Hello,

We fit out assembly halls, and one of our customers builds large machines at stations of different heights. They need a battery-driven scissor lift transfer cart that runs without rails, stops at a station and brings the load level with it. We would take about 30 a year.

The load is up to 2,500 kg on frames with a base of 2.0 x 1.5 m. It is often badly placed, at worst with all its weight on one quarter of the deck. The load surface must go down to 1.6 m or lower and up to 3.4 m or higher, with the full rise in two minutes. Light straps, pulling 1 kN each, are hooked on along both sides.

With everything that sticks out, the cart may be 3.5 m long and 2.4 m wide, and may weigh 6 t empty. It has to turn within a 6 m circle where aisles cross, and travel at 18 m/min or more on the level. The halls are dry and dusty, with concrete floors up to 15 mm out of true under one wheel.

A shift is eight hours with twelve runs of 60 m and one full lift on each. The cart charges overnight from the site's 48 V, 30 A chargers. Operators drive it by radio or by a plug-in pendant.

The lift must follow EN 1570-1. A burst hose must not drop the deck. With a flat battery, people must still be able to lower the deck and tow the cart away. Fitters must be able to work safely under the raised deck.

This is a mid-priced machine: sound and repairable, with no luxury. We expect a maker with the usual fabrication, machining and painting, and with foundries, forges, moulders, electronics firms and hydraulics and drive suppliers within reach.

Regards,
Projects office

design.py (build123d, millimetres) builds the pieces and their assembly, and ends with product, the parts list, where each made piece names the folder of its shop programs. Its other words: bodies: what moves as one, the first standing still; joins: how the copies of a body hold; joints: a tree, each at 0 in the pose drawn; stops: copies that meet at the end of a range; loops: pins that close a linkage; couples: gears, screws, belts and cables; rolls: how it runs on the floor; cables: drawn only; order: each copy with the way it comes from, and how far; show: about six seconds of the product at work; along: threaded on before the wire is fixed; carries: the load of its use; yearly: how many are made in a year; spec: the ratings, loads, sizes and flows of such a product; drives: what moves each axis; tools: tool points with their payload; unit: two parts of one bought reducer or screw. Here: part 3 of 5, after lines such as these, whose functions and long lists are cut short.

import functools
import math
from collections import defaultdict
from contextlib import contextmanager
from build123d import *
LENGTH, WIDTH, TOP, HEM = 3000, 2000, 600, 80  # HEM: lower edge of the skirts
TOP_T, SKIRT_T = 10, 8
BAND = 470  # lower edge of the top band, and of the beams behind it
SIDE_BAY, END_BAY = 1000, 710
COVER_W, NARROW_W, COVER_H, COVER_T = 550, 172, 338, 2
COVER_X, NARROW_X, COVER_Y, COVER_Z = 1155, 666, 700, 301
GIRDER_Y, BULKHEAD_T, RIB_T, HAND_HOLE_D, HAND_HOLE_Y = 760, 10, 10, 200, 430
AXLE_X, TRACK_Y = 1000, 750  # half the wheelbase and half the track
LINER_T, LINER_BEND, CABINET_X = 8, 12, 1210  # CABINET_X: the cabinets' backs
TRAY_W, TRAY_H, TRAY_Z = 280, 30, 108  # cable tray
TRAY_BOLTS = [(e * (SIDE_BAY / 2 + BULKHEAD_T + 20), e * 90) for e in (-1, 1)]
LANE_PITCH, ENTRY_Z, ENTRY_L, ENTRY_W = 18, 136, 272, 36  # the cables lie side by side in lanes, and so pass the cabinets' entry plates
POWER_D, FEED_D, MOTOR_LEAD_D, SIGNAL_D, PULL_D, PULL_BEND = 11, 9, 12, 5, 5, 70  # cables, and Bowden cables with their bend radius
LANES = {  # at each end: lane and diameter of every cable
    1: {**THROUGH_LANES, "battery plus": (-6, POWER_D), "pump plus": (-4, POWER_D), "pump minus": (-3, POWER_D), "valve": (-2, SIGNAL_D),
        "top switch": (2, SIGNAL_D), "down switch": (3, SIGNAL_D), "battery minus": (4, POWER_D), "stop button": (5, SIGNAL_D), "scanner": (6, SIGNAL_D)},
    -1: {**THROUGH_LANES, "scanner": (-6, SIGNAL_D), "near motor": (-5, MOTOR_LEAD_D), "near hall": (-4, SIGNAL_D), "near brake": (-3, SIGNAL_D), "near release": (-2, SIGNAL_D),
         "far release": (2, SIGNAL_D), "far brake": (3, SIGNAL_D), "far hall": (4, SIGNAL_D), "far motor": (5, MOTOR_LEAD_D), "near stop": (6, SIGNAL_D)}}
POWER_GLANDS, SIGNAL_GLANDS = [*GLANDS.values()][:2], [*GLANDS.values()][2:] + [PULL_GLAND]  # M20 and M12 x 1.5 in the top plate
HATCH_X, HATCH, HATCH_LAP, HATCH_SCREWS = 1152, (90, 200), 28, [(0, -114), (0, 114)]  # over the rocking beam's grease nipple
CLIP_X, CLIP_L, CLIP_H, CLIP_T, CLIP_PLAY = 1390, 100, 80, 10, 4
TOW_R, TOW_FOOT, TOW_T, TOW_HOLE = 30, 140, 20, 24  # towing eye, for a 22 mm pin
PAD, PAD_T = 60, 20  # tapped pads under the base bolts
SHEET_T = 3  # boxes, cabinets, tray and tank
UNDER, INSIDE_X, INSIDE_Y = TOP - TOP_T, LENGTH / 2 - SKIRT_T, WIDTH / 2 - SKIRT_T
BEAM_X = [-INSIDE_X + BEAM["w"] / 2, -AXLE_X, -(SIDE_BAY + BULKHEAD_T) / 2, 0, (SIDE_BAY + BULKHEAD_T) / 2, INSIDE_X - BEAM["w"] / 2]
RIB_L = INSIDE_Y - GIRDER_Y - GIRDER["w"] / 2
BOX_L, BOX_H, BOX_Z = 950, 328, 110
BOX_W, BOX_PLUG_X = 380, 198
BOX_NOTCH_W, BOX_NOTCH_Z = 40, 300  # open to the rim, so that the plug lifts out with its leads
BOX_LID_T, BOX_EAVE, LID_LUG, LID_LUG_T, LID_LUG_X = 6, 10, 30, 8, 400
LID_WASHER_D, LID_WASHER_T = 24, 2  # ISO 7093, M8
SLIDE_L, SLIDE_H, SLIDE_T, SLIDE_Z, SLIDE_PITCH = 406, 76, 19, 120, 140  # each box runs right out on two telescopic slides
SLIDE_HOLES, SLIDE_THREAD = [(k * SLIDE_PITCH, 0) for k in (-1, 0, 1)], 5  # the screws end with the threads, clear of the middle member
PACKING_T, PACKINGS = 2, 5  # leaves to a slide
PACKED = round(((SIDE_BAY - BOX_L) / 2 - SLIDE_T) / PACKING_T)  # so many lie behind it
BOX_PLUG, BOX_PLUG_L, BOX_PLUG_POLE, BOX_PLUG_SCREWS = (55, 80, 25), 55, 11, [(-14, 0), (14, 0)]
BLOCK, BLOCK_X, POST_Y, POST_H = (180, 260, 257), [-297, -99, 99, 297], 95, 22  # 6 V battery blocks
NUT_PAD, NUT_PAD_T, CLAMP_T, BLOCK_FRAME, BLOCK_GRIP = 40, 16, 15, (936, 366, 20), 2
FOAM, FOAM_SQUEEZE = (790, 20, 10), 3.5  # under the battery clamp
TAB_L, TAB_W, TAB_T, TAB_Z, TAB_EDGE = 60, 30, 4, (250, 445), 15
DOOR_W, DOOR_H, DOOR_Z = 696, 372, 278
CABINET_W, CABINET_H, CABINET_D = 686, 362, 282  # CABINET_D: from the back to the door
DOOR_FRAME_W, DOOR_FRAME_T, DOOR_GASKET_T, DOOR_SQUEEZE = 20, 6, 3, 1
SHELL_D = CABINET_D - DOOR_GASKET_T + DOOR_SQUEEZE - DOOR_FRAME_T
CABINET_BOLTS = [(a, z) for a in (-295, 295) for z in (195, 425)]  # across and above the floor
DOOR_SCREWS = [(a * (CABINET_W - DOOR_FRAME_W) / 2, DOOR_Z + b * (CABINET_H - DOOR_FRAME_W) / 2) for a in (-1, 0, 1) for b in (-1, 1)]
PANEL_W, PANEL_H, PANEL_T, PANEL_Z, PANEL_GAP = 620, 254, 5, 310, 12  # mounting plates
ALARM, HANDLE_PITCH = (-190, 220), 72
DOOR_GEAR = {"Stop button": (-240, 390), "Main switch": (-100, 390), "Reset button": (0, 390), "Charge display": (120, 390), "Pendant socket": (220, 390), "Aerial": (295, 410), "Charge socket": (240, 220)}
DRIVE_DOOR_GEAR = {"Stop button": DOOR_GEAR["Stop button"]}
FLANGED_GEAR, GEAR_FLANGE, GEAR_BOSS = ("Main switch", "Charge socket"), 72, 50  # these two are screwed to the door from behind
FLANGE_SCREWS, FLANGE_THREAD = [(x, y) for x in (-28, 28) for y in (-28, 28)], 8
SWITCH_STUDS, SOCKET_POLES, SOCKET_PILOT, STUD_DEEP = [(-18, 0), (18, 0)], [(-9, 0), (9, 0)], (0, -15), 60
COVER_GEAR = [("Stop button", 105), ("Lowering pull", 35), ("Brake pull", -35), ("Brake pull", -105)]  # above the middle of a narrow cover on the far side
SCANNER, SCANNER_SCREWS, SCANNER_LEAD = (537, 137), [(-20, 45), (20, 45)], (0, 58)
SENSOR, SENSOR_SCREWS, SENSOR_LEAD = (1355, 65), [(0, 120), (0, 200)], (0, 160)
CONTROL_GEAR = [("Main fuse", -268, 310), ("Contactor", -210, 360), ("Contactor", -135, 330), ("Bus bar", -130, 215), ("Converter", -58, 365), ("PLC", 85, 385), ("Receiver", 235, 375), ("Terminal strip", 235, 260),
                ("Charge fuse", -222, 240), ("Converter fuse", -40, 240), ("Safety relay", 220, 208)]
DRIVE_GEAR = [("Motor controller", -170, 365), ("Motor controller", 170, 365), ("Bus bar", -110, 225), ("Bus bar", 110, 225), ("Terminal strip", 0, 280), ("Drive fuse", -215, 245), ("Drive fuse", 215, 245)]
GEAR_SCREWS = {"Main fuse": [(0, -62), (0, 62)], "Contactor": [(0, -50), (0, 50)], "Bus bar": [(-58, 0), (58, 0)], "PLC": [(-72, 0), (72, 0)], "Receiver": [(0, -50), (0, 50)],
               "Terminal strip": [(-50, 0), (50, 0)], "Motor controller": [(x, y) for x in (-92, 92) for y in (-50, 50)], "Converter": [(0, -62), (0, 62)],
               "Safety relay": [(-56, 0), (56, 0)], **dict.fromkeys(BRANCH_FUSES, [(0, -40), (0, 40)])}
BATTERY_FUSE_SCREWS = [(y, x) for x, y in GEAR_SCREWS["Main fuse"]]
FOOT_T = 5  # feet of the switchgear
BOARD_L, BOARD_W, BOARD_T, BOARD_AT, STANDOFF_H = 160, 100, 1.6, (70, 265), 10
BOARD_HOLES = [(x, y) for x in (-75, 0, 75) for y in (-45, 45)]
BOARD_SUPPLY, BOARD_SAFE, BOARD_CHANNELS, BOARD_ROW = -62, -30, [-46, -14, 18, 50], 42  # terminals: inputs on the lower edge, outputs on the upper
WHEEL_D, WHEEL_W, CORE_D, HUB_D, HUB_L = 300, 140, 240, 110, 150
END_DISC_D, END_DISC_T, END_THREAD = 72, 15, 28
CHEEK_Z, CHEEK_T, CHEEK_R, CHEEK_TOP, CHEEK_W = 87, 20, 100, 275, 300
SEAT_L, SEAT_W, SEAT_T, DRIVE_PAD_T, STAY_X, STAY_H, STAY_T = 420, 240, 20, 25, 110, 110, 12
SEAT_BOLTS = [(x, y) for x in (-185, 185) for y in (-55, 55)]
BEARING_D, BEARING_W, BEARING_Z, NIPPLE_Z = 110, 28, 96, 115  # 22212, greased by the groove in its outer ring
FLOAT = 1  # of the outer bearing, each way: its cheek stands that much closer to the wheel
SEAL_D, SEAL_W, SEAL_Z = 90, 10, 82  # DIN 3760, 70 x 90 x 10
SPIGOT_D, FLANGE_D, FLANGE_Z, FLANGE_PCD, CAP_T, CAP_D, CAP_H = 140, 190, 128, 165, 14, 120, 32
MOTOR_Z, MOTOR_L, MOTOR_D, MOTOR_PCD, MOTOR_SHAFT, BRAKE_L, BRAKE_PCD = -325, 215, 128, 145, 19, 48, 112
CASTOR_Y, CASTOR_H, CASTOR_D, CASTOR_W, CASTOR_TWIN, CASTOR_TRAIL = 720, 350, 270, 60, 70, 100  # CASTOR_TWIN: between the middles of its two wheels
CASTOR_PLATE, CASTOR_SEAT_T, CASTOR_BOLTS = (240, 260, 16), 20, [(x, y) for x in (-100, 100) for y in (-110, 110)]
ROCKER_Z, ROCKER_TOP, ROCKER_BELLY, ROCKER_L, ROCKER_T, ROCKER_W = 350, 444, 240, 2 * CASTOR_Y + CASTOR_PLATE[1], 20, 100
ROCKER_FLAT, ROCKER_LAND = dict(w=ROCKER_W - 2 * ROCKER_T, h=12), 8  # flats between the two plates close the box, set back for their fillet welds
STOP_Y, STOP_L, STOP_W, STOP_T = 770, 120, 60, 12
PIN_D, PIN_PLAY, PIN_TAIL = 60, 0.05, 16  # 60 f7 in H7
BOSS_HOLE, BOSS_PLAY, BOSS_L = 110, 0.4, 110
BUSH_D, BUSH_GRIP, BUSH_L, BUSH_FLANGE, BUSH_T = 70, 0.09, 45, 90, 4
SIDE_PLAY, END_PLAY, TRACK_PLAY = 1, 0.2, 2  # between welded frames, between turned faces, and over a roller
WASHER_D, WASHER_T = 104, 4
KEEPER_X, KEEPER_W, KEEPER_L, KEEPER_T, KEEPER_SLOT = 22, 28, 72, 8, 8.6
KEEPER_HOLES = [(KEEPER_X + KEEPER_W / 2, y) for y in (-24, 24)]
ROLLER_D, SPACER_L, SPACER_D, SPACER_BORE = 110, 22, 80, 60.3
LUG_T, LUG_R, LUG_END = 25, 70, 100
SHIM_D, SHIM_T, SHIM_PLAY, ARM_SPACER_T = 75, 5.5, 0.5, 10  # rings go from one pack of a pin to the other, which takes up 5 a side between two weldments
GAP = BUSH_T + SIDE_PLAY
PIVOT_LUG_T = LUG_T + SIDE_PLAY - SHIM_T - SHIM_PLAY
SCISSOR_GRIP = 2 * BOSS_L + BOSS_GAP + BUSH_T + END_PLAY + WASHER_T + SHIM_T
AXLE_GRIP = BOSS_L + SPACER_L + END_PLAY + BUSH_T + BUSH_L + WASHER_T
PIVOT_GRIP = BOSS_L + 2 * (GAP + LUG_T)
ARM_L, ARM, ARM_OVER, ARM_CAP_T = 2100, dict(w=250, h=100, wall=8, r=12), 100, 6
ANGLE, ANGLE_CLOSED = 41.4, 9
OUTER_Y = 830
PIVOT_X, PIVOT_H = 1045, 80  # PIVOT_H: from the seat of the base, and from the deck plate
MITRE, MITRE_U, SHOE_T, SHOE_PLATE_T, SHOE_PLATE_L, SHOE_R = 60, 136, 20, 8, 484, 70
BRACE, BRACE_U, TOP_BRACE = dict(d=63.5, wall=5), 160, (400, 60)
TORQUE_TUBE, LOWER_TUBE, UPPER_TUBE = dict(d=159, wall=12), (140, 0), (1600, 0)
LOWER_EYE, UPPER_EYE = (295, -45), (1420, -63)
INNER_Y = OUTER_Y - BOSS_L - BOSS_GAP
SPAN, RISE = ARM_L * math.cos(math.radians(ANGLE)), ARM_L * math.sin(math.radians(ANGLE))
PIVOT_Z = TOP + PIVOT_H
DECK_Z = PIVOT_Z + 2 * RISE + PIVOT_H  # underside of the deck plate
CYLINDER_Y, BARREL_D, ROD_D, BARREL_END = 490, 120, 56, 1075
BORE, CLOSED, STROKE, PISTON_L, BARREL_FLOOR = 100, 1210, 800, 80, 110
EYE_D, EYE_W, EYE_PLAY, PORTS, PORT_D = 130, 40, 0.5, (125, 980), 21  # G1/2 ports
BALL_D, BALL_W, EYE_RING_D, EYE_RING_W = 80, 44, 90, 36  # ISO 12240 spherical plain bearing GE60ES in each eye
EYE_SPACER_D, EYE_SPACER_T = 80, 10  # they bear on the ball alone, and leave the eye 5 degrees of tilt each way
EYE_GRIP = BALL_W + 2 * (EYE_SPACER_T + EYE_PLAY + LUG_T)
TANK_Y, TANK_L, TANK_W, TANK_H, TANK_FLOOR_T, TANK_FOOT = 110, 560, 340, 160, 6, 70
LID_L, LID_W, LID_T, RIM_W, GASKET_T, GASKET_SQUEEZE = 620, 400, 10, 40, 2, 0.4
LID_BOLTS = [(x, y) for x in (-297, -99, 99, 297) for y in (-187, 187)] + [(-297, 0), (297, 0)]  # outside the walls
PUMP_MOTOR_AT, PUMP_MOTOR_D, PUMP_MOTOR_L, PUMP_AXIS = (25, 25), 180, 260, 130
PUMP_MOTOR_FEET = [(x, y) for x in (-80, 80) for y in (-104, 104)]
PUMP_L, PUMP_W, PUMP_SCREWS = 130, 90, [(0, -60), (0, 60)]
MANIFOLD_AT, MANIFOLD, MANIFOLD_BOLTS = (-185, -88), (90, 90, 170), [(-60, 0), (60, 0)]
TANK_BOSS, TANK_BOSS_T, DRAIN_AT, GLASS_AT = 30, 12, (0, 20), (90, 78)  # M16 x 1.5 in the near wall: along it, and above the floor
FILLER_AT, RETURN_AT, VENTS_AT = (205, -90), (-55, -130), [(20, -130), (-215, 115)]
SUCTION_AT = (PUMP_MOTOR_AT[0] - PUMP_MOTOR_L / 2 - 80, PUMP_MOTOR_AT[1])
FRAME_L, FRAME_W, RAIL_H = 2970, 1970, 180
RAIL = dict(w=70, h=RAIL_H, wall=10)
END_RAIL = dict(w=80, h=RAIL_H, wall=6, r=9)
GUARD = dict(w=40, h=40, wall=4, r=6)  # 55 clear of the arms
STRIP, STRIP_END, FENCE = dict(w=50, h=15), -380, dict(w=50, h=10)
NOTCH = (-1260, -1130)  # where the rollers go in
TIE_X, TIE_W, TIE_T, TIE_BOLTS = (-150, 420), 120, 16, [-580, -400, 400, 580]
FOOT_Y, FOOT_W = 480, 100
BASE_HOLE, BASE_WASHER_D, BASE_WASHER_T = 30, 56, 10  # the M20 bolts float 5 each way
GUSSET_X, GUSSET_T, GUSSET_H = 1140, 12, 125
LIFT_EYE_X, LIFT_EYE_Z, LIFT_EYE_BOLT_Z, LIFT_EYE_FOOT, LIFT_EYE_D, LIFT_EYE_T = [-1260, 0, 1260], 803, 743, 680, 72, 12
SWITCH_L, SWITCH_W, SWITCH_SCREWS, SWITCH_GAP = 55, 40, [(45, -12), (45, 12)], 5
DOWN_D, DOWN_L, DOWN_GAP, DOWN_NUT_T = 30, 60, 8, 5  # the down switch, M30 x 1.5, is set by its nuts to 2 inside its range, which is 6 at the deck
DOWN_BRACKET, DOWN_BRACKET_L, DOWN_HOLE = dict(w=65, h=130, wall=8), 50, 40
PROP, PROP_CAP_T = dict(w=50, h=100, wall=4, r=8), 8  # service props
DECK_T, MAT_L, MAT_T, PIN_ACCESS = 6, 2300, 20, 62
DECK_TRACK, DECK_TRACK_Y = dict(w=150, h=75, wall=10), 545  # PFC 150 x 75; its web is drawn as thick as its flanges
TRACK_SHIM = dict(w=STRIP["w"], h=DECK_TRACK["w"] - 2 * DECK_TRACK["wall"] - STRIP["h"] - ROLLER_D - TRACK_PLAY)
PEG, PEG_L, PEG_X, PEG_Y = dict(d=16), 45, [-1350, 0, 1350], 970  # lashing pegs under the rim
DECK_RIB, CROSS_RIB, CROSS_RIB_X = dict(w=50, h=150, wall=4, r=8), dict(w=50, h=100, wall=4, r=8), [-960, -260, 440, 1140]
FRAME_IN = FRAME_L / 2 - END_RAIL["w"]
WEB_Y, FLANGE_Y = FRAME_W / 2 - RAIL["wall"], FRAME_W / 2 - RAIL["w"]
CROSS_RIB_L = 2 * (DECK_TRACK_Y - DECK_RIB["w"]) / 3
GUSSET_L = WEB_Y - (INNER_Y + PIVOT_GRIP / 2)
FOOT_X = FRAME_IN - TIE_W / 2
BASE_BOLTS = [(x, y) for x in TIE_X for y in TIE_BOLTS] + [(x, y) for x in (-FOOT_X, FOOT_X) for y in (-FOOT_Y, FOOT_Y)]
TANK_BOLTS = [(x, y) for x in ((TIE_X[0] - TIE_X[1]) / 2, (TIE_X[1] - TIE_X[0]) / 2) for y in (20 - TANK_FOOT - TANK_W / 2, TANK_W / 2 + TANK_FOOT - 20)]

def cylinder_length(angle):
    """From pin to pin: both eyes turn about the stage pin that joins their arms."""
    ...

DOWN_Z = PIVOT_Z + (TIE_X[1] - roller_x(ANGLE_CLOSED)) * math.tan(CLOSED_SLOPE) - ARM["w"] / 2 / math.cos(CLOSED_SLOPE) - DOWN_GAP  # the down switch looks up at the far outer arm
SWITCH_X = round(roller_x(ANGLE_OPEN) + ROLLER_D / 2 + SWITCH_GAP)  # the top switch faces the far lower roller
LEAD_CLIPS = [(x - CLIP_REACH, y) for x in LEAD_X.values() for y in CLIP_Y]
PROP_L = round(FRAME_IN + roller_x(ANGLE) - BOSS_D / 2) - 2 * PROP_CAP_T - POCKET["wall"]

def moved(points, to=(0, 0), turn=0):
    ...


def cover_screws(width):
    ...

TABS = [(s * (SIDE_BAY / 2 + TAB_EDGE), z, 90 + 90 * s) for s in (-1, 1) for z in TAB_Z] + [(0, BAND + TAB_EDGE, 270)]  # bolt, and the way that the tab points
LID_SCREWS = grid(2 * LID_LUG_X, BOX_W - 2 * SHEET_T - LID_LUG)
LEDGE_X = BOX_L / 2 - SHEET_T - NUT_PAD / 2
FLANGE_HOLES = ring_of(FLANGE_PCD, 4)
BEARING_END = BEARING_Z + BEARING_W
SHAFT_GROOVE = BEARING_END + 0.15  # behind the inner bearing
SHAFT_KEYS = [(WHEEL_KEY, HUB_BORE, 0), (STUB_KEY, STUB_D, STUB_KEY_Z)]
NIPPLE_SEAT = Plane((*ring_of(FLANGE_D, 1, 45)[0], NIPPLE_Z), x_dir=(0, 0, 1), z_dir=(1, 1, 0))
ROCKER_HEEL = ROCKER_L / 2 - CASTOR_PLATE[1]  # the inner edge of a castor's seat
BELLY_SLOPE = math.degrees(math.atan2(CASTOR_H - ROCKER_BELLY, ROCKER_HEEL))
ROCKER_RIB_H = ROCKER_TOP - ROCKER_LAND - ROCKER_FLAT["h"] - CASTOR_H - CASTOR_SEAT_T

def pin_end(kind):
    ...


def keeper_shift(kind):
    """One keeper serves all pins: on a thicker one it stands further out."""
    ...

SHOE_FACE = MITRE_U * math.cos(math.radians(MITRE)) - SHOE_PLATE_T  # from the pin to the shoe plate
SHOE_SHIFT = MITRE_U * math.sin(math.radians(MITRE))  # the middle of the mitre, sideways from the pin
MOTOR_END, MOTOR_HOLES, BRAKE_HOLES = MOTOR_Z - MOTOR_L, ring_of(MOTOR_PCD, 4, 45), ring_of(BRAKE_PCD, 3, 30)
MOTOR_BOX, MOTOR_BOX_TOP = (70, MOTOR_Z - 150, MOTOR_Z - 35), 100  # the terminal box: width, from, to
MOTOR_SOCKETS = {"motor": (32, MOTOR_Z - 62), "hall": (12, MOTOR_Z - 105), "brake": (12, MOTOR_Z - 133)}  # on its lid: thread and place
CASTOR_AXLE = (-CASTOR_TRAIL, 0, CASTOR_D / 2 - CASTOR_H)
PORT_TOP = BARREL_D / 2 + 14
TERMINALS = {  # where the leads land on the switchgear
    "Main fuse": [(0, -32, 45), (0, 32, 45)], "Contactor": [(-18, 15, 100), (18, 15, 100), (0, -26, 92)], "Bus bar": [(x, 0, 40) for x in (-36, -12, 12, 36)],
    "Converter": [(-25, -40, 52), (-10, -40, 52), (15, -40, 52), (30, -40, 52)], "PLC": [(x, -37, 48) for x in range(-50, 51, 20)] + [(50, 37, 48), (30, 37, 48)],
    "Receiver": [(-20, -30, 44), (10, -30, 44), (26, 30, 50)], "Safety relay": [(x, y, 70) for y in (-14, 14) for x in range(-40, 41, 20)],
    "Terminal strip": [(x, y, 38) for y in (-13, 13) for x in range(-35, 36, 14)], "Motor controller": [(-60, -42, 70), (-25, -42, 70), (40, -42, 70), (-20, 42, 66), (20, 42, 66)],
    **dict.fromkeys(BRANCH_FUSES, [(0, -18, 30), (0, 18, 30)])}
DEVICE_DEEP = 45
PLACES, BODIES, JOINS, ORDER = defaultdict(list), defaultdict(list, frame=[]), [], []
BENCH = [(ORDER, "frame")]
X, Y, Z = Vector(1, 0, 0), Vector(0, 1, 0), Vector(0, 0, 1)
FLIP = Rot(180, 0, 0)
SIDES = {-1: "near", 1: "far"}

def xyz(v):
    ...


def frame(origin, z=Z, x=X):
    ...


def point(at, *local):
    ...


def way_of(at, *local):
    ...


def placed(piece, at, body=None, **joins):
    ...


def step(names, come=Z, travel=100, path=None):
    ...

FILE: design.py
def put(piece, *places, come=None, travel=100, body=None, away=(), **joins):
    """Copies come from their own +z, or from -z if travel is negative, unless come names the way."""
    names = [placed(piece, at, body, **joins) for at in places]
    come = way_of(places[0], 0, 0, math.copysign(1, travel)) if come is None else come
    step(names, come, abs(travel), [xyz(leg) for leg in (come * abs(travel), *away)] if away else None)
    return names if len(names) > 1 else names[0]


def screw(piece, at, points, z, body=None, away=()):
    """Screws whose heads bear at height z of a frame."""
    return put(piece, *[at * Pos(x, y, z) for x, y in points], travel=int(piece.rpartition("x")[2]) + 15, body=body, away=away)


@contextmanager
def aside(name, body=None, **how):
    """What is put inside is built as a group, which then goes in as one."""
    BENCH.append(([], body or BENCH[-1][1]))
    yield
    ORDER.append({"group": name, "steps": BENCH.pop()[0]})
    step(["@" + name], **how)


def bushed(seat, housing, piece="Bush", start=0):
    """A bush from each end of the boss that lies between start and BOSS_L in the frame seat."""
    return [put(piece, at, travel=70, press=housing) for at in (seat * Pos(0, 0, start) * FLIP, seat * Pos(0, 0, BOSS_L))]


def pinned(kind, seat, body, inward=False, away=()):
    """A pin with its keeper on the face at seat. It comes from the keeper's side, or inward from the other."""
    piece = {"scissor": "Scissor pin", "stage": "Stage pin", "axle": "Roller axle", "pivot": "Pivot pin", "eye": "Cylinder pin"}[kind]
    end, keeper = pin_end(kind), seat * Pos(keeper_shift(kind), 0, 0)
    name = put(piece, seat, travel=(end + 75) if inward else -(end + 5), body=body, away=() if inward else away)
    put("Keeper", keeper * Pos(0, 0, -KEEPER_T), come=way_of(seat, 1, 0, 0), travel=10, body=body, away=[way_of(seat, 0, 0, -25), *away])
    screw("Screw M8x20", keeper * FLIP, KEEPER_HOLES, KEEPER_T, body, away)
    if kind == "axle":
        put("Grease plug", seat * Pos(0, 0, end), travel=15, body=body)
    put("Grease nipple", seat * FLIP * Pos(0, 0, PIN_TAIL) if kind == "axle" else seat * Pos(0, 0, end), travel=10, body=body, away=() if inward else away)
    return name


def clipped(seat, grip, body, shims=0, pieces=("Thrust washer", "Shim pack", "Circlip")):
    thrust, pack, clip = pieces
    put(thrust, seat * Pos(0, 0, grip - shims - WASHER_T), travel=25, body=body)
    if shims:
        put(pack, seat * Pos(0, 0, grip - shims), travel=20, body=body)
    put(clip, seat * Pos(0, 0, grip + END_PLAY + 0.05), travel=20, body=body)


SIDE = {-1: frame((0, -INSIDE_Y, 0), -Y, X), 1: frame((0, INSIDE_Y, 0), Y, -X)}  # inner faces of the skirts: y up, z out
END = {1: frame((INSIDE_X, 0, 0), X, Y), -1: frame((-INSIDE_X, 0, 0), -X, -Y)}
CABINET = {e: END[e] * Pos(0, 0, CABINET_X - INSIDE_X) for e in END}
BOX = {s: Rot(0, 0, 90 + 90 * s) * Pos(0, (BOX_W - WIDTH) / 2, BOX_Z) for s in SIDES}
DRIVE = {s: frame((-AXLE_X, s * TRACK_Y, WHEEL_D / 2), Y * s, X * -s) for s in SIDES}
ROCKER_SEAT = frame((AXLE_X - PIVOT_GRIP / 2, 0, ROCKER_Z), X, Z)

with aside("chassis"):  # MAG-welded upside down on the top plate
    top = put("Top plate", Pos(0, 0, UNDER))
    girders = put("Girder", *[Pos(0, s * GIRDER_Y, (BAND + UNDER) / 2) for s in SIDES], travel=-150, weld=top)
    beams = put("Cross beam", *[frame((x, 0, (BAND + UNDER) / 2), Z, Y) for x in BEAM_X], travel=-150, weld=[top, *girders])
    bearer = put("Rocker bearer", frame((AXLE_X, 0, (BAND + UNDER) / 2), Z, Y), travel=-150, weld=[top, *girders])
    put("Bolt pad", *[Pos(x, y, UNDER - PAD_T) for x, y in BASE_BOLTS], travel=-150, weld=top)
    for s, girder in zip(SIDES, girders):
        ribs = put("Girder rib", *[frame((x - RIB_T / 2, s * (INSIDE_Y - RIB_L / 2), (BAND + UNDER) / 2), X, Y) for x in BEAM_X + [AXLE_X] if x], come=-Z, travel=150, weld=[top, girder])
        put("Drive pad", Pos(-AXLE_X, s * TRACK_Y, BAND - DRIVE_PAD_T), travel=-50, weld=girder)
        put("Rocker stop", Pos(AXLE_X, s * STOP_Y, BAND - STOP_T), travel=-50, weld=girder)
        put("Side plate", SIDE[s], weld=[top, *ribs])
        put("Base clip", *[SIDE[s] * Pos(x, TOP, FRAME_W / 2 + CLIP_PLAY - INSIDE_Y) for x in (-CLIP_X, CLIP_X)], come=Z, weld=top)
    put("Rocker hanger", ROCKER_SEAT, ROCKER_SEAT * Pos(0, 0, PIVOT_GRIP - LUG_T), come=-Z, weld=bearer)
    bulkheads = {e: put("Bulkhead", END[e] * Pos(0, 0, SIDE_BAY / 2 - INSIDE_X), come=-Z, travel=400, weld=[*girders, beams[3 + e], "Side plate-1", "Side plate-2"]) for e in END}
    for e in END:
        put("Nut pad", Pos(*TRAY_BOLTS[e > 0], TRAY_Z - NUT_PAD_T), come=X * e, weld=bulkheads[e])
        liner = put("Bay liner", CABINET[e], travel=320, weld=beams[-1 if e > 0 else 0])
        put("End plate", END[e], weld=[top, liner, *girders, "Side plate-1", "Side plate-2"])
    put("Towing eye", Pos(LENGTH / 2, 0, TOP - TOW_T), come=X, weld=[top, "End plate-1"])  # at the castor end
for piece, points in (("Power gland", POWER_GLANDS), ("Signal gland", SIGNAL_GLANDS)):
    put(piece, *[Pos(x, y, TOP) for x, y in points], travel=20)
put("Hatch", Pos(HATCH_X, 0, TOP))
screw("Screw M8x10", Pos(HATCH_X, 0, TOP), HATCH_SCREWS, COVER_T)
put("Lead clip", *[Pos(x, y, TOP) for x, y in LEAD_CLIPS])
screw("Screw M5x10", Pos(), LEAD_CLIPS, TOP + 2)


def wheel_bearing(at, shaft, wheel):
    """Packed with grease; tight on its k6 seat, and a sliding fit in the H7 housing."""
    return [placed("Bearing inner ring", at * Pos(0, 0, BEARING_Z), wheel, press=shaft), placed("Bearing outer ring", at * Pos(0, 0, BEARING_Z))]


def sealed_housing(at):
    """It is turned so that its grease nipple faces the end cover."""
    at = max((at * Rot(0, 0, turn) for turn in range(0, 360, 90)), key=lambda turned_to: way_of(turned_to * NIPPLE_SEAT.location, 0, 0, 1).dot(Z - X))
    housing = put("Bearing housing", at)
    put("Shaft seal", at * Pos(0, 0, SEAL_Z), travel=60, press=housing)
    put("Grease nipple", at * NIPPLE_SEAT.location, travel=10)


for s, side in SIDES.items():
    at, inner, outer, wheel, rotor = DRIVE[s], DRIVE[s] * FLIP, DRIVE[s] * Pos(0, 0, -FLOAT), f"{side} wheel", f"{side} rotor"
    seat = at * frame((0, CHEEK_TOP, 0), Y, X)
    with aside(f"{side} drive", come=-Z, travel=450):
        plate = put("Bracket seat", seat)
        cheeks = put("Bracket cheek", outer * Pos(0, 0, CHEEK_Z), at * Rot(0, 180, 0) * Pos(0, 0, CHEEK_Z), come=-Z, weld=plate)
        put("Bracket stay", *[at * frame((x - STAY_T / 2, CHEEK_TOP - STAY_H / 2, -FLOAT / 2), X, Z) for x in (-STAY_X, STAY_X)], come=-Z, travel=400, weld=[plate, *cheeks])
        with aside(wheel, wheel, come=-Z, travel=300):
            core = put("Wheel core", at)
            put("Wheel tread", at, travel=-160, press=core)
        keys = [at * frame((d / 2 - depth, 0, z), X, Z) for (_, _, _, depth), d, z in SHAFT_KEYS]
        with aside(f"{side} shaft", wheel, come=Y * -s, travel=260):
            shaft = put("Wheel shaft", at, press=core)
            put("Wheel key", keys[0], travel=15)
        put("Seal sleeve", at * Pos(0, 0, HUB_L / 2), body=wheel)
        for name, housing, bearing, out in (("inner", inner, inner, Y * -s), ("outer", outer, at, Y * s)):
            with aside(f"{side} {name} housing", come=out, travel=160):
                sealed_housing(housing)
            step(wheel_bearing(bearing, shaft, wheel), out, 140)
        put("End disc", at * Pos(0, 0, BEARING_END), travel=20, body=wheel)  # it clamps bearing, sleeve and hub against the collar
        screw("Bolt M16x40", at, [(0, 0)], BEARING_END + END_DISC_T, wheel)
        put("Bearing cap", outer, travel=40)
        screw("Screw M12x55", outer, FLANGE_HOLES, FLANGE_Z + CAP_T)
        put("Circlip", inner * Pos(0, 0, SHAFT_GROOVE + 0.05), travel=110, body=wheel)
        put("Reducer key", keys[1], travel=15, body=wheel)
        step([placed("Reducer case", at), placed("Reducer output", at, wheel), placed("Reducer input", at, rotor)], Y * -s, 100)
        screw("Screw M12x55", inner, FLANGE_HOLES, FLANGE_Z + CAP_T)
        step([placed("Motor stator", at), placed("Motor rotor", at, rotor)], Y * -s, 60)
        screw("Screw M8x25", inner, MOTOR_HOLES, 12 - MOTOR_Z)
        step([placed("Brake body", at), placed("Brake disc", at, rotor)], Y * -s, 40)
        screw("Screw M6x60", inner, [(x, -y) for x, y in BRAKE_HOLES], BRAKE_L - MOTOR_END)
        for name, (_, z) in MOTOR_SOCKETS.items():
            put("Motor plug" if name == "motor" else "Sensor plug", at * frame((0, MOTOR_BOX_TOP, z), Y, X), travel=20)
    screw("Bolt M16x40", seat * FLIP, SEAT_BOLTS, 0)

CASTOR = {s: Pos(AXLE_X, s * CASTOR_Y, CASTOR_H) for s in SIDES}
CASTOR_WHEELS = {s: {f"{side} castor wheel {n}": CASTOR[s] * Pos(CASTOR_AXLE) * Pos(0, k * CASTOR_TWIN / 2, 0) * Rot(90, 0, 0) for n, k in enumerate((-1, 1), 1)} for s, side in SIDES.items()}
with aside("rocking beam", "rocker", come=-Z, travel=450):
    hub = ROCKER_SEAT * Pos(0, 0, LUG_T + GAP)
    rocker_boss = put("Bush boss", hub)
    plates = [put("Rocker plate", frame((AXLE_X + e * (ROCKER_W / 2 - ROCKER_T), 0, ROCKER_Z), X * e, Y * e), travel=40, weld=rocker_boss) for e in END]
    seats = put("Castor seat", *CASTOR.values(), travel=-50, weld=plates)
    flat_t, bellies = ROCKER_FLAT["h"], []
    for s, seat in zip(SIDES, seats):
        put("Rocker rib", *[frame((AXLE_X, s * y, CASTOR_H + CASTOR_SEAT_T + ROCKER_RIB_H / 2), Y * s, X) for y in (ROCKER_HEEL, ROCKER_L / 2 - ROCKER_LAND - flat_t)], come=Z, weld=[*plates, seat])
        belly = frame((AXLE_X, 0, ROCKER_BELLY + CASTOR_SEAT_T - flat_t / 2), Z, Y * s) * Rot(0, -BELLY_SLOPE, 0)
        bellies.append(put("Rocker belly", belly, come=-Z, travel=150, weld=[*plates, seat, *bellies]))
    put("Rocker cover", frame((AXLE_X, 0, ROCKER_TOP - ROCKER_LAND - flat_t / 2), Z, Y), weld=plates)
    bushed(hub, rocker_boss)
pinned("pivot", ROCKER_SEAT, "frame")

for s, side in SIDES.items():
    step([placed("Castor plate", CASTOR[s], "rocker"), placed("Castor fork", CASTOR[s], f"{side} castor"), *(placed("Castor wheel", at, body) for body, at in CASTOR_WHEELS[s].items())], -Z, 300)
    screw("Bolt M16x35", CASTOR[s] * FLIP, CASTOR_BOLTS, CASTOR_PLATE[2], "rocker")
put("Cable tray", Pos(0, 0, TRAY_Z), come=X, travel=LENGTH)
for x, y in TRAY_BOLTS:
    screw("Bolt M10x20", Pos(), [(x, y)], TRAY_Z + SHEET_T, away=[Z * 20, X * math.copysign(100, x), Y * math.copysign(150, y)])


def panel_mounted(piece, at):
    put(piece, at * Pos(0, 0, COVER_T), travel=60)
    put("Panel nut", at * Pos(0, 0, -5), travel=-50)


PLATE_Z = SHEET_T + PANEL_GAP + PANEL_T  # face of the mounting plates
for e, name, gear in ((1, "Control", CONTROL_GEAR), (-1, "Drive", DRIVE_GEAR)):
    at = CABINET[e]
    with aside(f"{name.lower()} cabinet", come=X * e, travel=320):
        shell = put("Cabinet", at)
        walls = [put("Cabinet side", at * frame((a * CABINET_W / 2, DOOR_Z, 0), X * -a, Y * -a), travel=-60, weld=shell) for a in (-1, 1)]
        rim = put("Door frame", at * Pos(0, 0, SHELL_D), weld=[shell, *walls])
        put("Door gasket", at * Pos(0, 0, SHELL_D + DOOR_FRAME_T), glue=rim)
        put(f"{name} entry", at * Pos(0, ENTRY_Z, SHEET_T), travel=20)
    put("Panel spacer", *[at * Pos(a, z, SHEET_T) for a, z in CABINET_BOLTS], travel=300)
    with aside(f"{name.lower()} panel", come=X * e, travel=300):
        put(f"{name} plate", at * Pos(0, 0, PLATE_Z - PANEL_T))
        for piece, a, z in gear:
            put(piece, at * Pos(a, z, PLATE_Z))
        screw("Screw M5x10", at, [p for piece, a, z in gear for p in moved(GEAR_SCREWS[piece], (a, z))], PLATE_Z + FOOT_T)
        if e > 0:
            put("Standoff", *[at * Pos(a, z, PLATE_Z) for a, z in moved(BOARD_HOLES, BOARD_AT)], travel=10)
            put("Relay board", at * Pos(*BOARD_AT, PLATE_Z + STANDOFF_H))
            screw("Screw M3x6", at, moved(BOARD_HOLES, BOARD_AT), PLATE_Z + STANDOFF_H + BOARD_T)
    screw("Screw M8x30", at, CABINET_BOLTS, PLATE_Z)
    front = at * Pos(0, 0, CABINET_D)
    with aside(f"{name.lower()} door", come=X * e):
        put(f"{name} door", front)
        put("Door handle", front * Pos(0, DOOR_Z, COVER_T))
        screw("Screw M5x8", front * Pos(0, DOOR_Z) * FLIP, [(0, -HANDLE_PITCH / 2), (0, HANDLE_PITCH / 2)], 0)
        for piece, place in {"Alarm": ALARM, **(DOOR_GEAR if e > 0 else DRIVE_DOOR_GEAR)}.items():
            if piece in FLANGED_GEAR:
                put(piece, front * Pos(*place), travel=-60)
                screw("Screw M5x8", front * Pos(*place), FLANGE_SCREWS, COVER_T)
            else:
                panel_mounted(piece, front * Pos(*place))
    screw("Screw M5x12", front, DOOR_SCREWS, COVER_T)

CLAMP_Z = SHEET_T + BLOCK[2] + FOAM[2] - FOAM_SQUEEZE
BATTERY_FUSE = Pos(0, 0, CLAMP_Z + CLAMP_T) * Rot(0, 0, 90)
for s, side in SIDES.items():
    at = BOX[s]
    with aside(f"{side} battery", come=Y * s, travel=450):
        box = put("Battery box", at)
        slides = [at * frame((e * BOX_L / 2, 0, SLIDE_Z), X * e, Y * e) for e in END]
        for e, slide in zip(END, slides):
            end = put("Battery box end", slide * Pos(0, -SLIDE_Z, -SHEET_T), weld=box)
            put("Nut pad", at * Pos(e * LEDGE_X, 0, CLAMP_Z - NUT_PAD_T), weld=end)
        put("Lid lug", *[at * Pos(x, y, BOX_H - LID_LUG_T) for x, y in LID_SCREWS], weld=box)
        put("Battery frame", at * Pos(0, 0, SHEET_T), travel=350, glue=box)
        for e, slide in zip(END, slides):
            step([placed(piece, slide * Rot(0, 0, 90 - 90 * e)) for piece in ("Slide runner", "Slide rail")], way_of(slide, 0, 0, 1))
            screw("Screw M6x8", slide * FLIP, SLIDE_HOLES, SHEET_T, away=[way_of(slide, 0, 0, -NUT_PAD), Z * BOX_H])
        put("Edge strip", at * frame((BOX_PLUG_X, BOX_W / 2, BOX_NOTCH_Z), Y, -X), come=Z, travel=60)
        put("Battery block", *[at * Pos(x, 0, SHEET_T) * Rot(0, 0, 180 * k) for k, x in enumerate(BLOCK_X)], travel=340)
        with aside(f"{side} battery clamp"):
            put("Battery foam", at * Pos(0, 0, CLAMP_Z - FOAM[2]), travel=-50, glue=put("Battery clamp", at * Pos(0, 0, CLAMP_Z)))
        screw("Bolt M10x25", at, [(-LEDGE_X, 0), (LEDGE_X, 0)], CLAMP_Z + CLAMP_T)
        put("Battery fuse", at * BATTERY_FUSE)
        screw("Screw M5x12", at, BATTERY_FUSE_SCREWS, CLAMP_Z + CLAMP_T + FOOT_T)
        socket = at * Pos(BOX_PLUG_X, 0, CLAMP_Z + CLAMP_T)
        step([placed(piece, socket) for piece in ("Battery socket", "Battery plug")])
        screw("Screw M5x35", socket, BOX_PLUG_SCREWS, BOX_PLUG[2])
        put("Battery lid", at * Pos(0, 0, BOX_H))
        put("Lid washer", *[at * Pos(x, y, BOX_H + BOX_LID_T) for x, y in LID_SCREWS])
        screw("Screw M8x16", at, LID_SCREWS, BOX_H + BOX_LID_T + LID_WASHER_T)
    for slide in slides:
        for k in range(PACKINGS):
            if k < PACKED:
                put("Slide packing", slide * Pos(0, 0, SLIDE_T + k * PACKING_T), come=Y * s, travel=400)
            else:
                put("Slide packing", slide * Pos(0, 0, SLIDE_T + k * PACKING_T + BULKHEAD_T), travel=30, away=[Z * -300])
        screw("Screw M6x25", slide, SLIDE_HOLES, SLIDE_T + PACKINGS * PACKING_T + BULKHEAD_T)
    put("Box tab", *[SIDE[s] * Pos(x, z, SKIRT_T) * Rot(0, 0, turn) for x, z, turn in TABS], travel=20)
    screw("Bolt M8x12", SIDE[s], [tab[:2] for tab in TABS], SKIRT_T + TAB_T)


def pivot_lugs(y, z, up, come, *onto):
    """The pair of lugs round the boss of the arm at y."""
    return put("Pivot lug", *[frame((PIVOT_X, y + k * (PIVOT_GRIP - PIVOT_LUG_T) / 2 * math.copysign(1, y), z), Y * -up, X) * Pos(0, 0, -PIVOT_LUG_T / 2) for k in (-1, 1)], come=come, travel=200, weld=onto)


def pivot_pin(seat, body, come, **how):
    """The shims take up what the welding has left between the lugs and the arm."""
    put("Shim pack", *[seat * Pos(0, 0, z) for z in (PIVOT_LUG_T, PIVOT_GRIP - PIVOT_LUG_T - SHIM_T)], come=come, travel=200, body=body)
    pinned("pivot", seat, body, **how)


DOWN_SEAT = Pos(TIE_X[1], OUTER_Y, TOP + TIE_T + DOWN_BRACKET["h"]) * FLIP
with aside("lift base", travel=200):
    rails = {-1: put("Near base rail", Pos(0, -FRAME_W / 2, TOP)), 1: put("Far base rail", Pos(0, FRAME_W / 2, TOP) * Rot(0, 0, 180))}
    ends = {e: put("End rail", frame((e * (FRAME_IN + END_RAIL["w"] / 2), 0, TOP + RAIL_H / 2), Z, Y * e), come=X * e, weld=rails.values()) for e in END}
    ties = put("Base tie", *[Pos(x, 0, TOP) for x in TIE_X], travel=-50, weld=rails.values())
    feet = {e: put("Base foot", *[Pos(e * FOOT_X, y, TOP) for y in (-FOOT_Y, FOOT_Y)], travel=200, weld=ends[e]) for e in END}
    put("Prop fence", frame((TIE_W - FRAME_IN - FENCE["h"] / 2, 0, TOP + FENCE["w"] / 2), X, Y), come=Z, travel=200, weld=feet[-1])
    put("Prop pocket", *[frame((-FRAME_IN, s * OUTER_Y, TOP + RAIL["wall"]), X, Z) for s in SIDES], weld=ends[-1])
    put("Switch bracket", DOWN_SEAT * Pos(0, -DOWN_HOLE), come=Z, weld=ties[1])
    for s, rail in rails.items():
        put("Wear strip", Pos(0, s * (FLANGE_Y + STRIP["w"] / 2), TOP + RAIL["wall"] + STRIP["h"] / 2), travel=200, weld=rail)
        lugs = pivot_lugs(s * INNER_Y, PIVOT_Z, 1, Z, ends[1])
        put("Gusset", frame((GUSSET_X, s * (WEB_Y - GUSSET_L / 2), TOP + RAIL["wall"] + GUSSET_H / 2), X, Y), come=Z, travel=200, weld=[rail, lugs[1]])
        for piece, e in (("Guard rail", 1), ("Guard stub", -1)):
            middle = Vector(0, s * (WEB_Y - GUARD["w"] / 2), PIVOT_Z + ROLLER_D / 2 + TRACK_PLAY + GUARD["h"] / 2)
            guard = put(piece, frame(middle, Z * -s, X), come=Z, weld=[rail, ends[e]])
            put("Guard cap", frame(middle + X * NOTCH[e > 0], X * e, Y), travel=-30, weld=guard)
        put("Lifting eye", *[SIDE[s] * Pos(x, LIFT_EYE_Z, FRAME_W / 2 - INSIDE_Y) for x in LIFT_EYE_X], weld=rail)  # the bolt places it, the weld carries
    for s in SIDES:
        screw("Bolt M8x20", SIDE[s], [(x, LIFT_EYE_BOLT_Z) for x in LIFT_EYE_X], FRAME_W / 2 - INSIDE_Y + LIFT_EYE_T)
put("Base washer", *[Pos(x, y, TOP + TIE_T) for x, y in BASE_BOLTS])
screw("Bolt M20x55", Pos(), BASE_BOLTS, TOP + TIE_T + BASE_WASHER_T)

TANK = Pos(sum(TIE_X) / 2, TANK_Y, TOP + TIE_T)
LID = TANK * Pos(0, 0, TANK_FLOOR_T + TANK_H + 2 * LID_T + GASKET_T - GASKET_SQUEEZE)  # its upper face
PUMP_MOTOR, VALVES = LID * Pos(*PUMP_MOTOR_AT, NUT_PAD_T), LID * Pos(*MANIFOLD_AT, NUT_PAD_T)
PUMP = PUMP_MOTOR * frame((-PUMP_MOTOR_L / 2, 0, PUMP_AXIS), -X, -Y)
with aside("power pack", travel=300):
    floor = put("Tank floor", TANK)
    walls = []
    for s in SIDES:
        walls.append(put("Tank wall" if s > 0 else "Tank front", TANK * frame((0, s * TANK_W / 2, TANK_FLOOR_T + TANK_H / 2), Y * -s, X), come=Z, weld=[floor, *walls]))
    for piece, (x, z) in (("Drain plug", DRAIN_AT), ("Sight glass", GLASS_AT)):
        port = TANK * frame((x, -TANK_W / 2, TANK_FLOOR_T + z), -Y, X)
        put("Tank boss", port, weld=walls[0])
        put(piece, port * Pos(0, 0, TANK_BOSS_T), travel=20)
    put("Tank rim", TANK * Pos(0, 0, TANK_FLOOR_T + TANK_H), weld=walls)
    put("Tank gasket", TANK * Pos(0, 0, TANK_FLOOR_T + TANK_H + LID_T))
    with aside("tank lid", travel=200):
        lid = put("Tank lid", LID * Pos(0, 0, -LID_T))
        put("Nut pad", *[LID * Pos(*at) for at in moved(PUMP_MOTOR_FEET, PUMP_MOTOR_AT) + moved(MANIFOLD_BOLTS, MANIFOLD_AT)], weld=lid)
        put("Suction strainer", LID * Pos(*SUCTION_AT, -LID_T), travel=-50)
    screw("Bolt M8x20", LID, LID_BOLTS, 0)
    put("Vent fitting", *[LID * Pos(*at) for at in VENTS_AT], travel=20)
    put("Return pipe", LID * Pos(*RETURN_AT), travel=160)
    put("Filler cap", LID * Pos(*FILLER_AT), travel=20)
    put("Manifold", VALVES)
    screw("Bolt M10x25", VALVES, MANIFOLD_BOLTS, 12)
    put("Pump motor", PUMP_MOTOR)
    screw("Bolt M10x25", PUMP_MOTOR, PUMP_MOTOR_FEET, 12)
    put("Gear pump", PUMP, travel=20)
    screw("Screw M8x25", PUMP, PUMP_SCREWS, 14)
screw("Bolt M10x20", TANK, TANK_BOLTS, TANK_FLOOR_T)


class Link:
    """A pair of arms, from the pin in their shoes; right and up are 1 or -1, the way that they point."""

    def __init__(self, x, z, right, up, y):
        c, s = math.cos(math.radians(ANGLE)), math.sin(math.radians(ANGLE))
        self.origin, self.u, self.v, self.y = Vector(x, 0, z), Vector(right * c, 0, up * s), Vector(-right * s, 0, up * c), y

    def at(self, u, v=0, y=0):
        return self.origin + self.u * u + self.v * v + Y * y

    def seat(self, u, s, way=1):
        """On the face of a boss on side s: its inner face looking outward, or with way = -1 the other way round."""
        return frame(self.at(u, 0, s * (self.y - way * BOSS_L / 2)), Y * s * way, self.u * (-1 if u == ARM_L else 1))


LOWER_OUTER, LOWER_INNER = Link(PIVOT_X - SPAN, PIVOT_Z, 1, 1, OUTER_Y), Link(PIVOT_X, PIVOT_Z, -1, 1, INNER_Y)
UPPER_INNER, UPPER_OUTER = Link(PIVOT_X - SPAN, PIVOT_Z + 2 * RISE, 1, -1, INNER_Y), Link(PIVOT_X, PIVOT_Z + 2 * RISE, -1, -1, OUTER_Y)
STATIONS = (0, ARM_L / 2, ARM_L)
BOSSES = {}


def arm(link, s, piece, kinds, first_way=1):
    """One arm welded up: tube, shoe, cap and three bosses, which are bored in line afterwards. It gives the pieces that make its inner face."""
    at = frame(link.at(0, 0, s * link.y), link.u.cross(link.v), link.u)
    shoe = at * Rot(0, 0, MITRE)
    tube = put(piece, at)
    plate = put("Shoe plate", shoe * frame((SHOE_FACE, -SHOE_SHIFT, 0), X, Y), travel=-50, weld=tube)
    cheeks = put("Shoe cheek", shoe * Pos(0, 0, -ARM["h"] / 2), shoe * Pos(0, 0, ARM["h"] / 2 - SHOE_T), come=way_of(shoe, -1, 0, 0), weld=plate)
    put("Arm cap", at * frame((ARM_L + ARM_OVER, 0, 0), X, Y), weld=tube)
    for u, kind in zip(STATIONS, kinds):
        seat = link.seat(u, s, first_way if u == 0 else 1) * Pos(0, 0, -ARM_SPACER_T if kind == "Stage bush" else 0)
        BOSSES[link, s, u] = put(f"{kind} boss", seat, travel=130, weld=tube if u else cheeks)
    return [tube, plate, cheeks[way_of(at, 0, 0, s).Y < 0]]


def eye_seat(link, eye, tube, s):
    return frame(link.at(*eye, s * (CYLINDER_Y - EYE_GRIP / 2)), Y * s, link.at(*tube) - link.at(*eye))


def arm_frame(link, name, piece, kinds, tubes, lugs=None, first_way=1):
    """Two arms welded in a jig to their cross tubes, given as (piece, u, v); the first tube carries the lugs.
    A tube that stands on the mitre is welded all round: to the arm, the shoe plate and the shoe's cheek."""
    seams = [3 if u <= BRACE_U else 1 for _, u, _ in tubes]
    with aside(f"{name} near arm"):
        near = arm(link, -1, piece, kinds, first_way)
    names = [put(tube, frame(link.at(u, v), link.v, Y), come=Y, weld=near[:n]) for (tube, u, v), n in zip(tubes, seams)]
    if lugs:
        for s in SIDES:
            for z in sorted((0, EYE_GRIP - LUG_T), reverse=s < 0):
                put(lugs[0], eye_seat(link, lugs[1], tubes[0][1:], s) * Pos(0, 0, z), come=Y, travel=2 * OUTER_Y, weld=names[0])
    with aside(f"{name} far arm", come=Y):
        far = arm(link, 1, piece, kinds, first_way)
    JOINS.extend([piece, tube, "weld"] for tube, n in zip(names, seams) for piece in far[:n])
    return near[0], far[0]


def rollers(link, body, way):
    for s, side in SIDES.items():
        seat = link.seat(0, s, way)
        pinned("axle", seat, body)
        put("Roller spacer", seat * Pos(0, 0, BOSS_L))
        with aside(f"{side} {body} roller", f"{side} {body.split()[0]} roller", come=Y * s * way):
            face = seat * Pos(0, 0, BOSS_L + SPACER_L + END_PLAY + BUSH_T)
            put("Bush", face * FLIP, travel=60, press=put("Roller", face))
        clipped(seat, AXLE_GRIP, body)


def scissor_pins(link, u, body, sides=SIDES):
    for s in sides:
        seat = link.seat(u, s)
        for piece, z in (("Arm spacer", BOSS_L), ("Shim pack", BOSS_L + ARM_SPACER_T)):
            put(piece, seat * Pos(0, 0, z), come=Z, travel=200, body=body)
        pinned("scissor", seat, body)
        clipped(seat, SCISSOR_GRIP, body, SHIM_T)


TOP_SWITCH, DOWN_SWITCH = frame((SWITCH_X, WEB_Y, PIVOT_Z), -Y, X), Pos(TIE_X[1], OUTER_Y, DOWN_Z)
SWITCH_PLUGS = {"top switch": TOP_SWITCH * frame((SWITCH_L, 0, SWITCH_W / 2), X, Y), "down switch": DOWN_SWITCH * Pos(0, 0, -DOWN_L) * FLIP}
put("Limit switch", TOP_SWITCH, travel=80)
screw("Screw M5x45", TOP_SWITCH, SWITCH_SCREWS, SWITCH_W - 4, away=[Y * -40])
put("Down switch", DOWN_SWITCH)
put("Switch nut", DOWN_SEAT * FLIP, travel=50)
put("Switch nut", DOWN_SEAT * Pos(0, 0, DOWN_BRACKET["wall"]), travel=30, away=[X * 100])
for at in SWITCH_PLUGS.values():
    put("Sensor plug", at, travel=15)
ENTRY = sum(NOTCH) / 2 - (PIVOT_X - SPAN)  # from the rollers to the notches
with aside("lower outer frame", "lower outer", path=[[ENTRY, 0, 0], [0, 0, 600]]):
    arm_frame(LOWER_OUTER, "lower outer", "Lower outer arm", ("Pin", "Bush", "Stage bush"), [("Lower torque tube", *LOWER_TUBE)], ("Lower cylinder lug", LOWER_EYE))
    for s in SIDES:
        bushed(LOWER_OUTER.seat(ARM_L / 2, s), BOSSES[LOWER_OUTER, s, ARM_L / 2])
        bushed(LOWER_OUTER.seat(ARM_L, s), BOSSES[LOWER_OUTER, s, ARM_L], "Stage bush", -ARM_SPACER_T)
    rollers(LOWER_OUTER, "lower outer", 1)

with aside("lower inner frame", "lower inner", path=[[0, 0, 200], [-250, 0, 0], [0, 0, 1500]]):
    arms = arm_frame(LOWER_INNER, "lower inner", "Arm", ("Bush", "Pin", "Pin"), [("Brace", BRACE_U, 0), ("Brace", ARM_L - BRACE_U, 0)])
    for s, tube in zip(SIDES, arms):
        put("Inner rest", frame(LOWER_INNER.at(ARM_L / 2, ARM["w"] / 2, s * INNER_Y), Y, LOWER_INNER.v), come=LOWER_INNER.v, weld=tube)
        bushed(LOWER_INNER.seat(0, s), BOSSES[LOWER_INNER, s, 0])
for s in SIDES:
    pivot_pin(frame((PIVOT_X, s * (INNER_Y - PIVOT_GRIP / 2), PIVOT_Z), Y * s, X), "frame", Z, away=[Z * 350])
scissor_pins(LOWER_INNER, ARM_L / 2, "lower inner")

with aside("upper inner frame", "upper inner", travel=400):
    arm_frame(UPPER_INNER, "upper inner", "Upper inner arm", ("Pin", "Pin", "Stage pin"), [("Upper torque tube", *UPPER_TUBE), ("Brace", ARM_L - BRACE_U, 0), ("Brace", *TOP_BRACE)], ("Upper cylinder lug", UPPER_EYE), -1)
    rollers(UPPER_INNER, "upper inner", -1)
for s in SIDES:
    seat = UPPER_INNER.seat(ARM_L, s)
    put("Stage shim pack", seat * Pos(0, 0, BOSS_L), come=Z, travel=200, body="upper inner")
    pinned("stage", seat, "upper inner")
    clipped(seat, SCISSOR_GRIP, "upper inner", SHIM_T, ("Stage washer", "Stage shim pack", "Stage circlip"))

EYES = LOWER_OUTER.at(*LOWER_EYE), UPPER_INNER.at(*UPPER_EYE)
THRUST, OPENED = (EYES[1] - EYES[0]).normalized(), cylinder_length(ANGLE) - CLOSED
CYLINDER = {s: frame(EYES[0] + Y * s * CYLINDER_Y, THRUST.cross(Y), THRUST) for s in SIDES}
for s, side in SIDES.items():
    clevises = {"lower outer": eye_seat(LOWER_OUTER, LOWER_EYE, LOWER_TUBE, s), "upper inner": eye_seat(UPPER_INNER, UPPER_EYE, UPPER_TUBE, s)}
    with aside(f"{side} cylinder", f"{side} barrel", path=[[0, 0, 600], [200, 0, 0], [0, 0, 2200]]):
        balls = [placed("Eye ball", seat * Pos(0, 0, EYE_GRIP / 2), body) for body, seat in clevises.items()]
        step([placed("Cylinder barrel", CYLINDER[s]), placed("Cylinder rod", CYLINDER[s] * Pos(OPENED, 0, 0), f"{side} rod"), *balls])
        for piece, x in zip(("Burst valve", "Vent adaptor"), PORTS):
            put(piece, CYLINDER[s] * Pos(x, 0, PORT_TOP), travel=20)
    for (body, seat), away in zip(clevises.items(), ([Z * 250], ())):
        put("Eye spacer", *[seat * Pos(0, 0, z) for z in ((EYE_GRIP - BALL_W) / 2 - EYE_SPACER_T, (EYE_GRIP + BALL_W) / 2)], come=THRUST.cross(Y), travel=300, body=body)
        pinned("eye", seat, body, away=away)

for s, side in SIDES.items():
    with aside(f"{side} upper outer arm", f"{side} upper outer", come=Y * s, travel=200):
        arm(UPPER_OUTER, s, "Arm", ("Bush",) * 3)
        for u in STATIONS:
            bushed(UPPER_OUTER.seat(u, s), BOSSES[UPPER_OUTER, s, u])
    scissor_pins(UPPER_INNER, ARM_L / 2, "upper inner", [s])
    scissor_pins(LOWER_INNER, ARM_L, "lower inner", [s])

with aside("deck", "deck", path=[[-ENTRY, 0, 0], [0, 0, 400]]):  # welded upside down on its plate
    deck = put("Deck plate", Pos(0, 0, DECK_Z))
    ribs = put("Deck rib", *[Pos(0, s * (CROSS_RIB_L + DECK_RIB["w"]) / 2, DECK_Z - DECK_RIB["h"] / 2) for s in SIDES], travel=-200, weld=deck)
    tracks = {}
    for s in SIDES:
        at = frame((0, s * DECK_TRACK_Y, DECK_Z - DECK_TRACK["w"] / 2), Y * s, X)
        tracks[s] = put("Far deck track" if s > 0 else "Deck track", at, come=-Z, travel=200, weld=deck)
        y = s * (DECK_TRACK_Y + DECK_TRACK["h"] - STRIP["w"] / 2 - 3)
        put("Wear strip", Pos(0, y, DECK_Z - DECK_TRACK["wall"] - STRIP["h"] / 2), come=Y * s, weld=tracks[s])
        put("Track shim", Pos(0, y, DECK_Z - DECK_TRACK["w"] + DECK_TRACK["wall"] + TRACK_SHIM["h"] / 2), come=Y * s, weld=tracks[s])
    for k, between in zip((-1, 0, 1), ((tracks[-1], ribs[0]), ribs, (ribs[1], tracks[1]))):
        put("Cross rib", *[frame((x, k * (CROSS_RIB_L + DECK_RIB["w"]), DECK_Z - CROSS_RIB["h"] / 2), Z, Y) for x in CROSS_RIB_X], travel=-200, weld=[deck, *between])
    ends = {e: put("End rail", frame((e * (FRAME_IN + END_RAIL["w"] / 2), 0, DECK_Z - RAIL_H / 2), Z, Y * e), come=X * e, weld=[deck, *ribs, *tracks.values()]) for e in END}
    for s, side in SIDES.items():
        gusset = put("Gusset", frame((GUSSET_X, s * (DECK_TRACK_Y + DECK_TRACK["wall"] + GUSSET_L / 2), DECK_Z - DECK_TRACK["wall"] - GUSSET_H / 2), X, Y), come=Y * s, weld=tracks[s])
        lugs = pivot_lugs(s * OUTER_Y, DECK_Z - PIVOT_H, -1, -Z, deck, ends[1])
        JOINS.append([lugs[0], gusset, "weld"])
        rim = put(f"{side.capitalize()} deck rim", frame((0, s * FRAME_W / 2, DECK_Z - RAIL_H / 2), Y * -s, X), come=Y * s, weld=[deck, *ends.values()])
        put("Deck peg", *[frame((x, s * PEG_Y, DECK_Z - RAIL_H), X, -Z) for x in PEG_X], come=-Z, weld=rim)
    put("Deck mat", Pos(0, 0, DECK_Z + DECK_T), glue=deck)
for s in SIDES:
    pivot_pin(frame((PIVOT_X, s * (OUTER_Y - PIVOT_GRIP / 2), DECK_Z - PIVOT_H), Y * s, X), "deck", -Z, inward=True, away=[Z * -300])

for k in range(2):  # the props are stowed between the end rail and the fence
    at = frame((2 + PROP["w"] / 2 + k * (PROP["w"] + 4) - FRAME_IN, 0, TOP + PROP["h"] / 2), Z, Y)
    with aside(f"service prop {k + 1}", travel=250):
        bar = put("Service prop", at, rests=top)
        for e in END:
            put("Prop cap", at * frame((e * PROP_L / 2, 0, 0), X * e, Y), weld=bar)

STOP_COVER, BUTTON_COVER = SIDE[1] * Pos(NARROW_X, COVER_Z, SKIRT_T), SIDE[-1] * Pos(-NARROW_X, COVER_Z, SKIRT_T)
for s, side in SIDES.items():
    for k in (-1, 1):
        outside, out = SIDE[s] * Pos(0, 0, SKIRT_T), Y * s
        with aside(f"{side} cover {k + 2}", come=out):
            put("Side cover", outside * Pos(k * COVER_X, COVER_Z, COVER_T / 2) * Rot(0, 90 - 90 * k, 0) * Pos(0, 0, -COVER_T / 2))
            sensor = outside * Pos(k * SENSOR[0], SENSOR[1])
            put("Corner sensor", sensor * Pos(0, 0, COVER_T))
            screw("Screw M5x12", sensor * Rot(0, 180, 0), SENSOR_SCREWS, 0)
            put("Sensor plug", sensor * Pos(*SENSOR_LEAD, COVER_T) * FLIP, travel=20)
        if (s, k) == (1, 1):
            with aside("stop cover", come=out):
                put("Stop cover", STOP_COVER)
                for piece, z in COVER_GEAR:
                    panel_mounted(piece, STOP_COVER * Pos(0, z))
        elif (s, k) == (-1, -1):
            with aside("button cover", come=out):
                put("Button cover", BUTTON_COVER)
                panel_mounted("Stop button", BUTTON_COVER * Pos(0, COVER_GEAR[0][1]))
        else:
            put("Narrow cover", outside * Pos(k * NARROW_X, COVER_Z))
        screw("Screw M8x10", outside, moved(cover_screws(COVER_W), (k * COVER_X, COVER_Z)) + moved(cover_screws(NARROW_W), (k * NARROW_X, COVER_Z)), COVER_T)
for e in END:
    outside = END[e] * Pos(0, 0, SKIRT_T)
    put("End cover", outside * Pos(-COVER_Y, COVER_Z))
    with aside(f"scanner cover {e + 2}", come=X * e):
        put("Scanner cover", outside * Pos(COVER_Y, COVER_Z))
        scanner = outside * Pos(*SCANNER)
        step([placed(piece, scanner * Pos(0, 0, COVER_T)) for piece in ("Scanner base", "Scanner hood")], X * e)
        screw("Screw M5x8", scanner * Rot(0, 180, 0), SCANNER_SCREWS, 0)
        put("Sensor plug", scanner * Pos(*SCANNER_LEAD, COVER_T) * FLIP, travel=20)
    screw("Screw M8x10", outside, [p for k in (-1, 1) for p in moved(cover_screws(COVER_W), (k * COVER_Y, COVER_Z))], COVER_T)


# ---- Hoses
CABLES = []
RED, BLACK, GREY, ORANGE = "red rubber", "black rubber", "grey plastic", "orange plastic"


def cable(d, finish, *corners, body="frame", then=(), bend=0):
    """Straight runs through the corners, with bends of 3.2 diameters or more; then lists further points as the product does."""
    corners = [Vector(c) for c in corners]
    ways = [(b - a).normalized() for a, b in zip(corners, corners[1:])]
    points = [(corners[0], ways[0])]
    for corner, before, after in zip(corners[1:], ways, ways[1:]):
        lead = max(bend, 3.2 * d) * math.tan(math.radians(before.get_angle(after)) / 2)
        points += [(corner - before * lead, before), (corner + after * lead, after)] if lead > 0.5 else []
    CABLES.append({"d": d, "finish": finish, "through": [[body, xyz(p), xyz(w)] for p, w in points + [(corners[-1], ways[-1])]] + list(then)})


def terminal(e, unit, k):
    """Terminal k of a unit in the cabinet at end e, in the cabinet's coordinates."""
    piece, a, z = (CONTROL_GEAR if e > 0 else DRIVE_GEAR)[unit]
    return Vector(a, z, PLATE_Z) + TERMINALS[piece][k]


def on_door(piece, across=0, up=0):
    a, z = {"Alarm": ALARM, **DOOR_GEAR}[piece]
    return Vector(a + across, z + up, CABINET_D - (STUD_DEEP if piece in FLANGED_GEAR else DEVICE_DEEP - COVER_T))


def on_cover(k):
    return point(STOP_COVER, 0, COVER_GEAR[k][1], COVER_T - DEVICE_DEEP)


def on_board(x, row):
    return Vector(BOARD_AT[0] + x, BOARD_AT[1] + row * BOARD_ROW, PLATE_Z + STANDOFF_H + BOARD_T)


def bridge(e, start, end, level):
    """From one point in a cabinet to another, at a level above its back."""
    return [point(CABINET[e], *p) for p in (start, (start.X, start.Y, level), (end.X, end.Y, level), end)]

def hung(e, start, end, level, low=160):
    """To something on a door, in a loop that lets the door be set down beside its bay."""
    return [point(CABINET[e], *p) for p in (start, (start.X, start.Y, level), (start.X, low, level), (end.X, low, level), (end.X, end.Y, level), end)]


def lane(e, name):
    return LANES[e][name][0] * LANE_PITCH


def entering(e, name, end, level):
    """Through the entry plate, in the cable's lane, to a terminal."""
    return bridge(e, Vector(e * lane(e, name), ENTRY_Z, -10), end, level)[1:]


def led_in(e, name, finish, corners, x, end, level):
    """Along the corners, and at x down into its lane."""
    cable(LANES[e][name][1], finish, *corners, (x, lane(e, name), ENTRY_Z), *entering(e, name, end, level))


FUSE, MAIN, PUMPING, MINUS, CONVERTER, PLC, RECEIVER, STRIP_1, CHARGE_FUSE, CONVERTER_FUSE, SAFETY = (functools.partial(terminal, 1, k) for k in range(len(CONTROL_GEAR)))
FAR_CONTROLLER, NEAR_CONTROLLER, DRIVE_PLUS, DRIVE_MINUS, STRIP_2, FAR_FUSE, NEAR_FUSE = (functools.partial(terminal, -1, k) for k in range(len(DRIVE_GEAR)))
LINK_Z, POLE_Z = SHEET_T + BLOCK[2] + POST_H - 7, CLAMP_Z + CLAMP_T + BOX_PLUG[2] / 2

# A block's plus post is the one beside its cell caps. Both boxes are alike: the last block's plus goes to pole 1 of the socket, the first block's minus to pole -1.
for at in BOX.values():  # the blocks in series, with the box's fuse between the middle two
    for k in (0, 2):
        cable(POWER_D, BLACK, point(at, BLOCK_X[k] + 9, POST_Y, LINK_Z), point(at, BLOCK_X[k + 1] - 9, POST_Y, LINK_Z))
    for x, (_, along, high) in zip(BLOCK_X[2:0:-1], TERMINALS["Main fuse"]):
        stud = point(at * BATTERY_FUSE, 0, along + math.copysign(6, along), high - 6)
        cable(POWER_D, BLACK, point(at, x, 9 - POST_Y, LINK_Z), point(at, x, 15 - POST_Y, LINK_Z + 2), then=[["frame", xyz(stud), xyz(way_of(at, -math.copysign(1, x), 0, 0))]])
    for x, k, y in ((BLOCK_X[0], -1, -165), (BLOCK_X[-1], 1, -145)):
        pole = BOX_PLUG_X + k * BOX_PLUG_POLE
        cable(POWER_D, RED if k > 0 else BLACK, *[point(at, *p) for p in ((x, -9 - POST_Y, LINK_Z), (x, y, LINK_Z), (pole, y, POLE_Z), (pole, -BOX_PLUG[1] / 2, POLE_Z))])
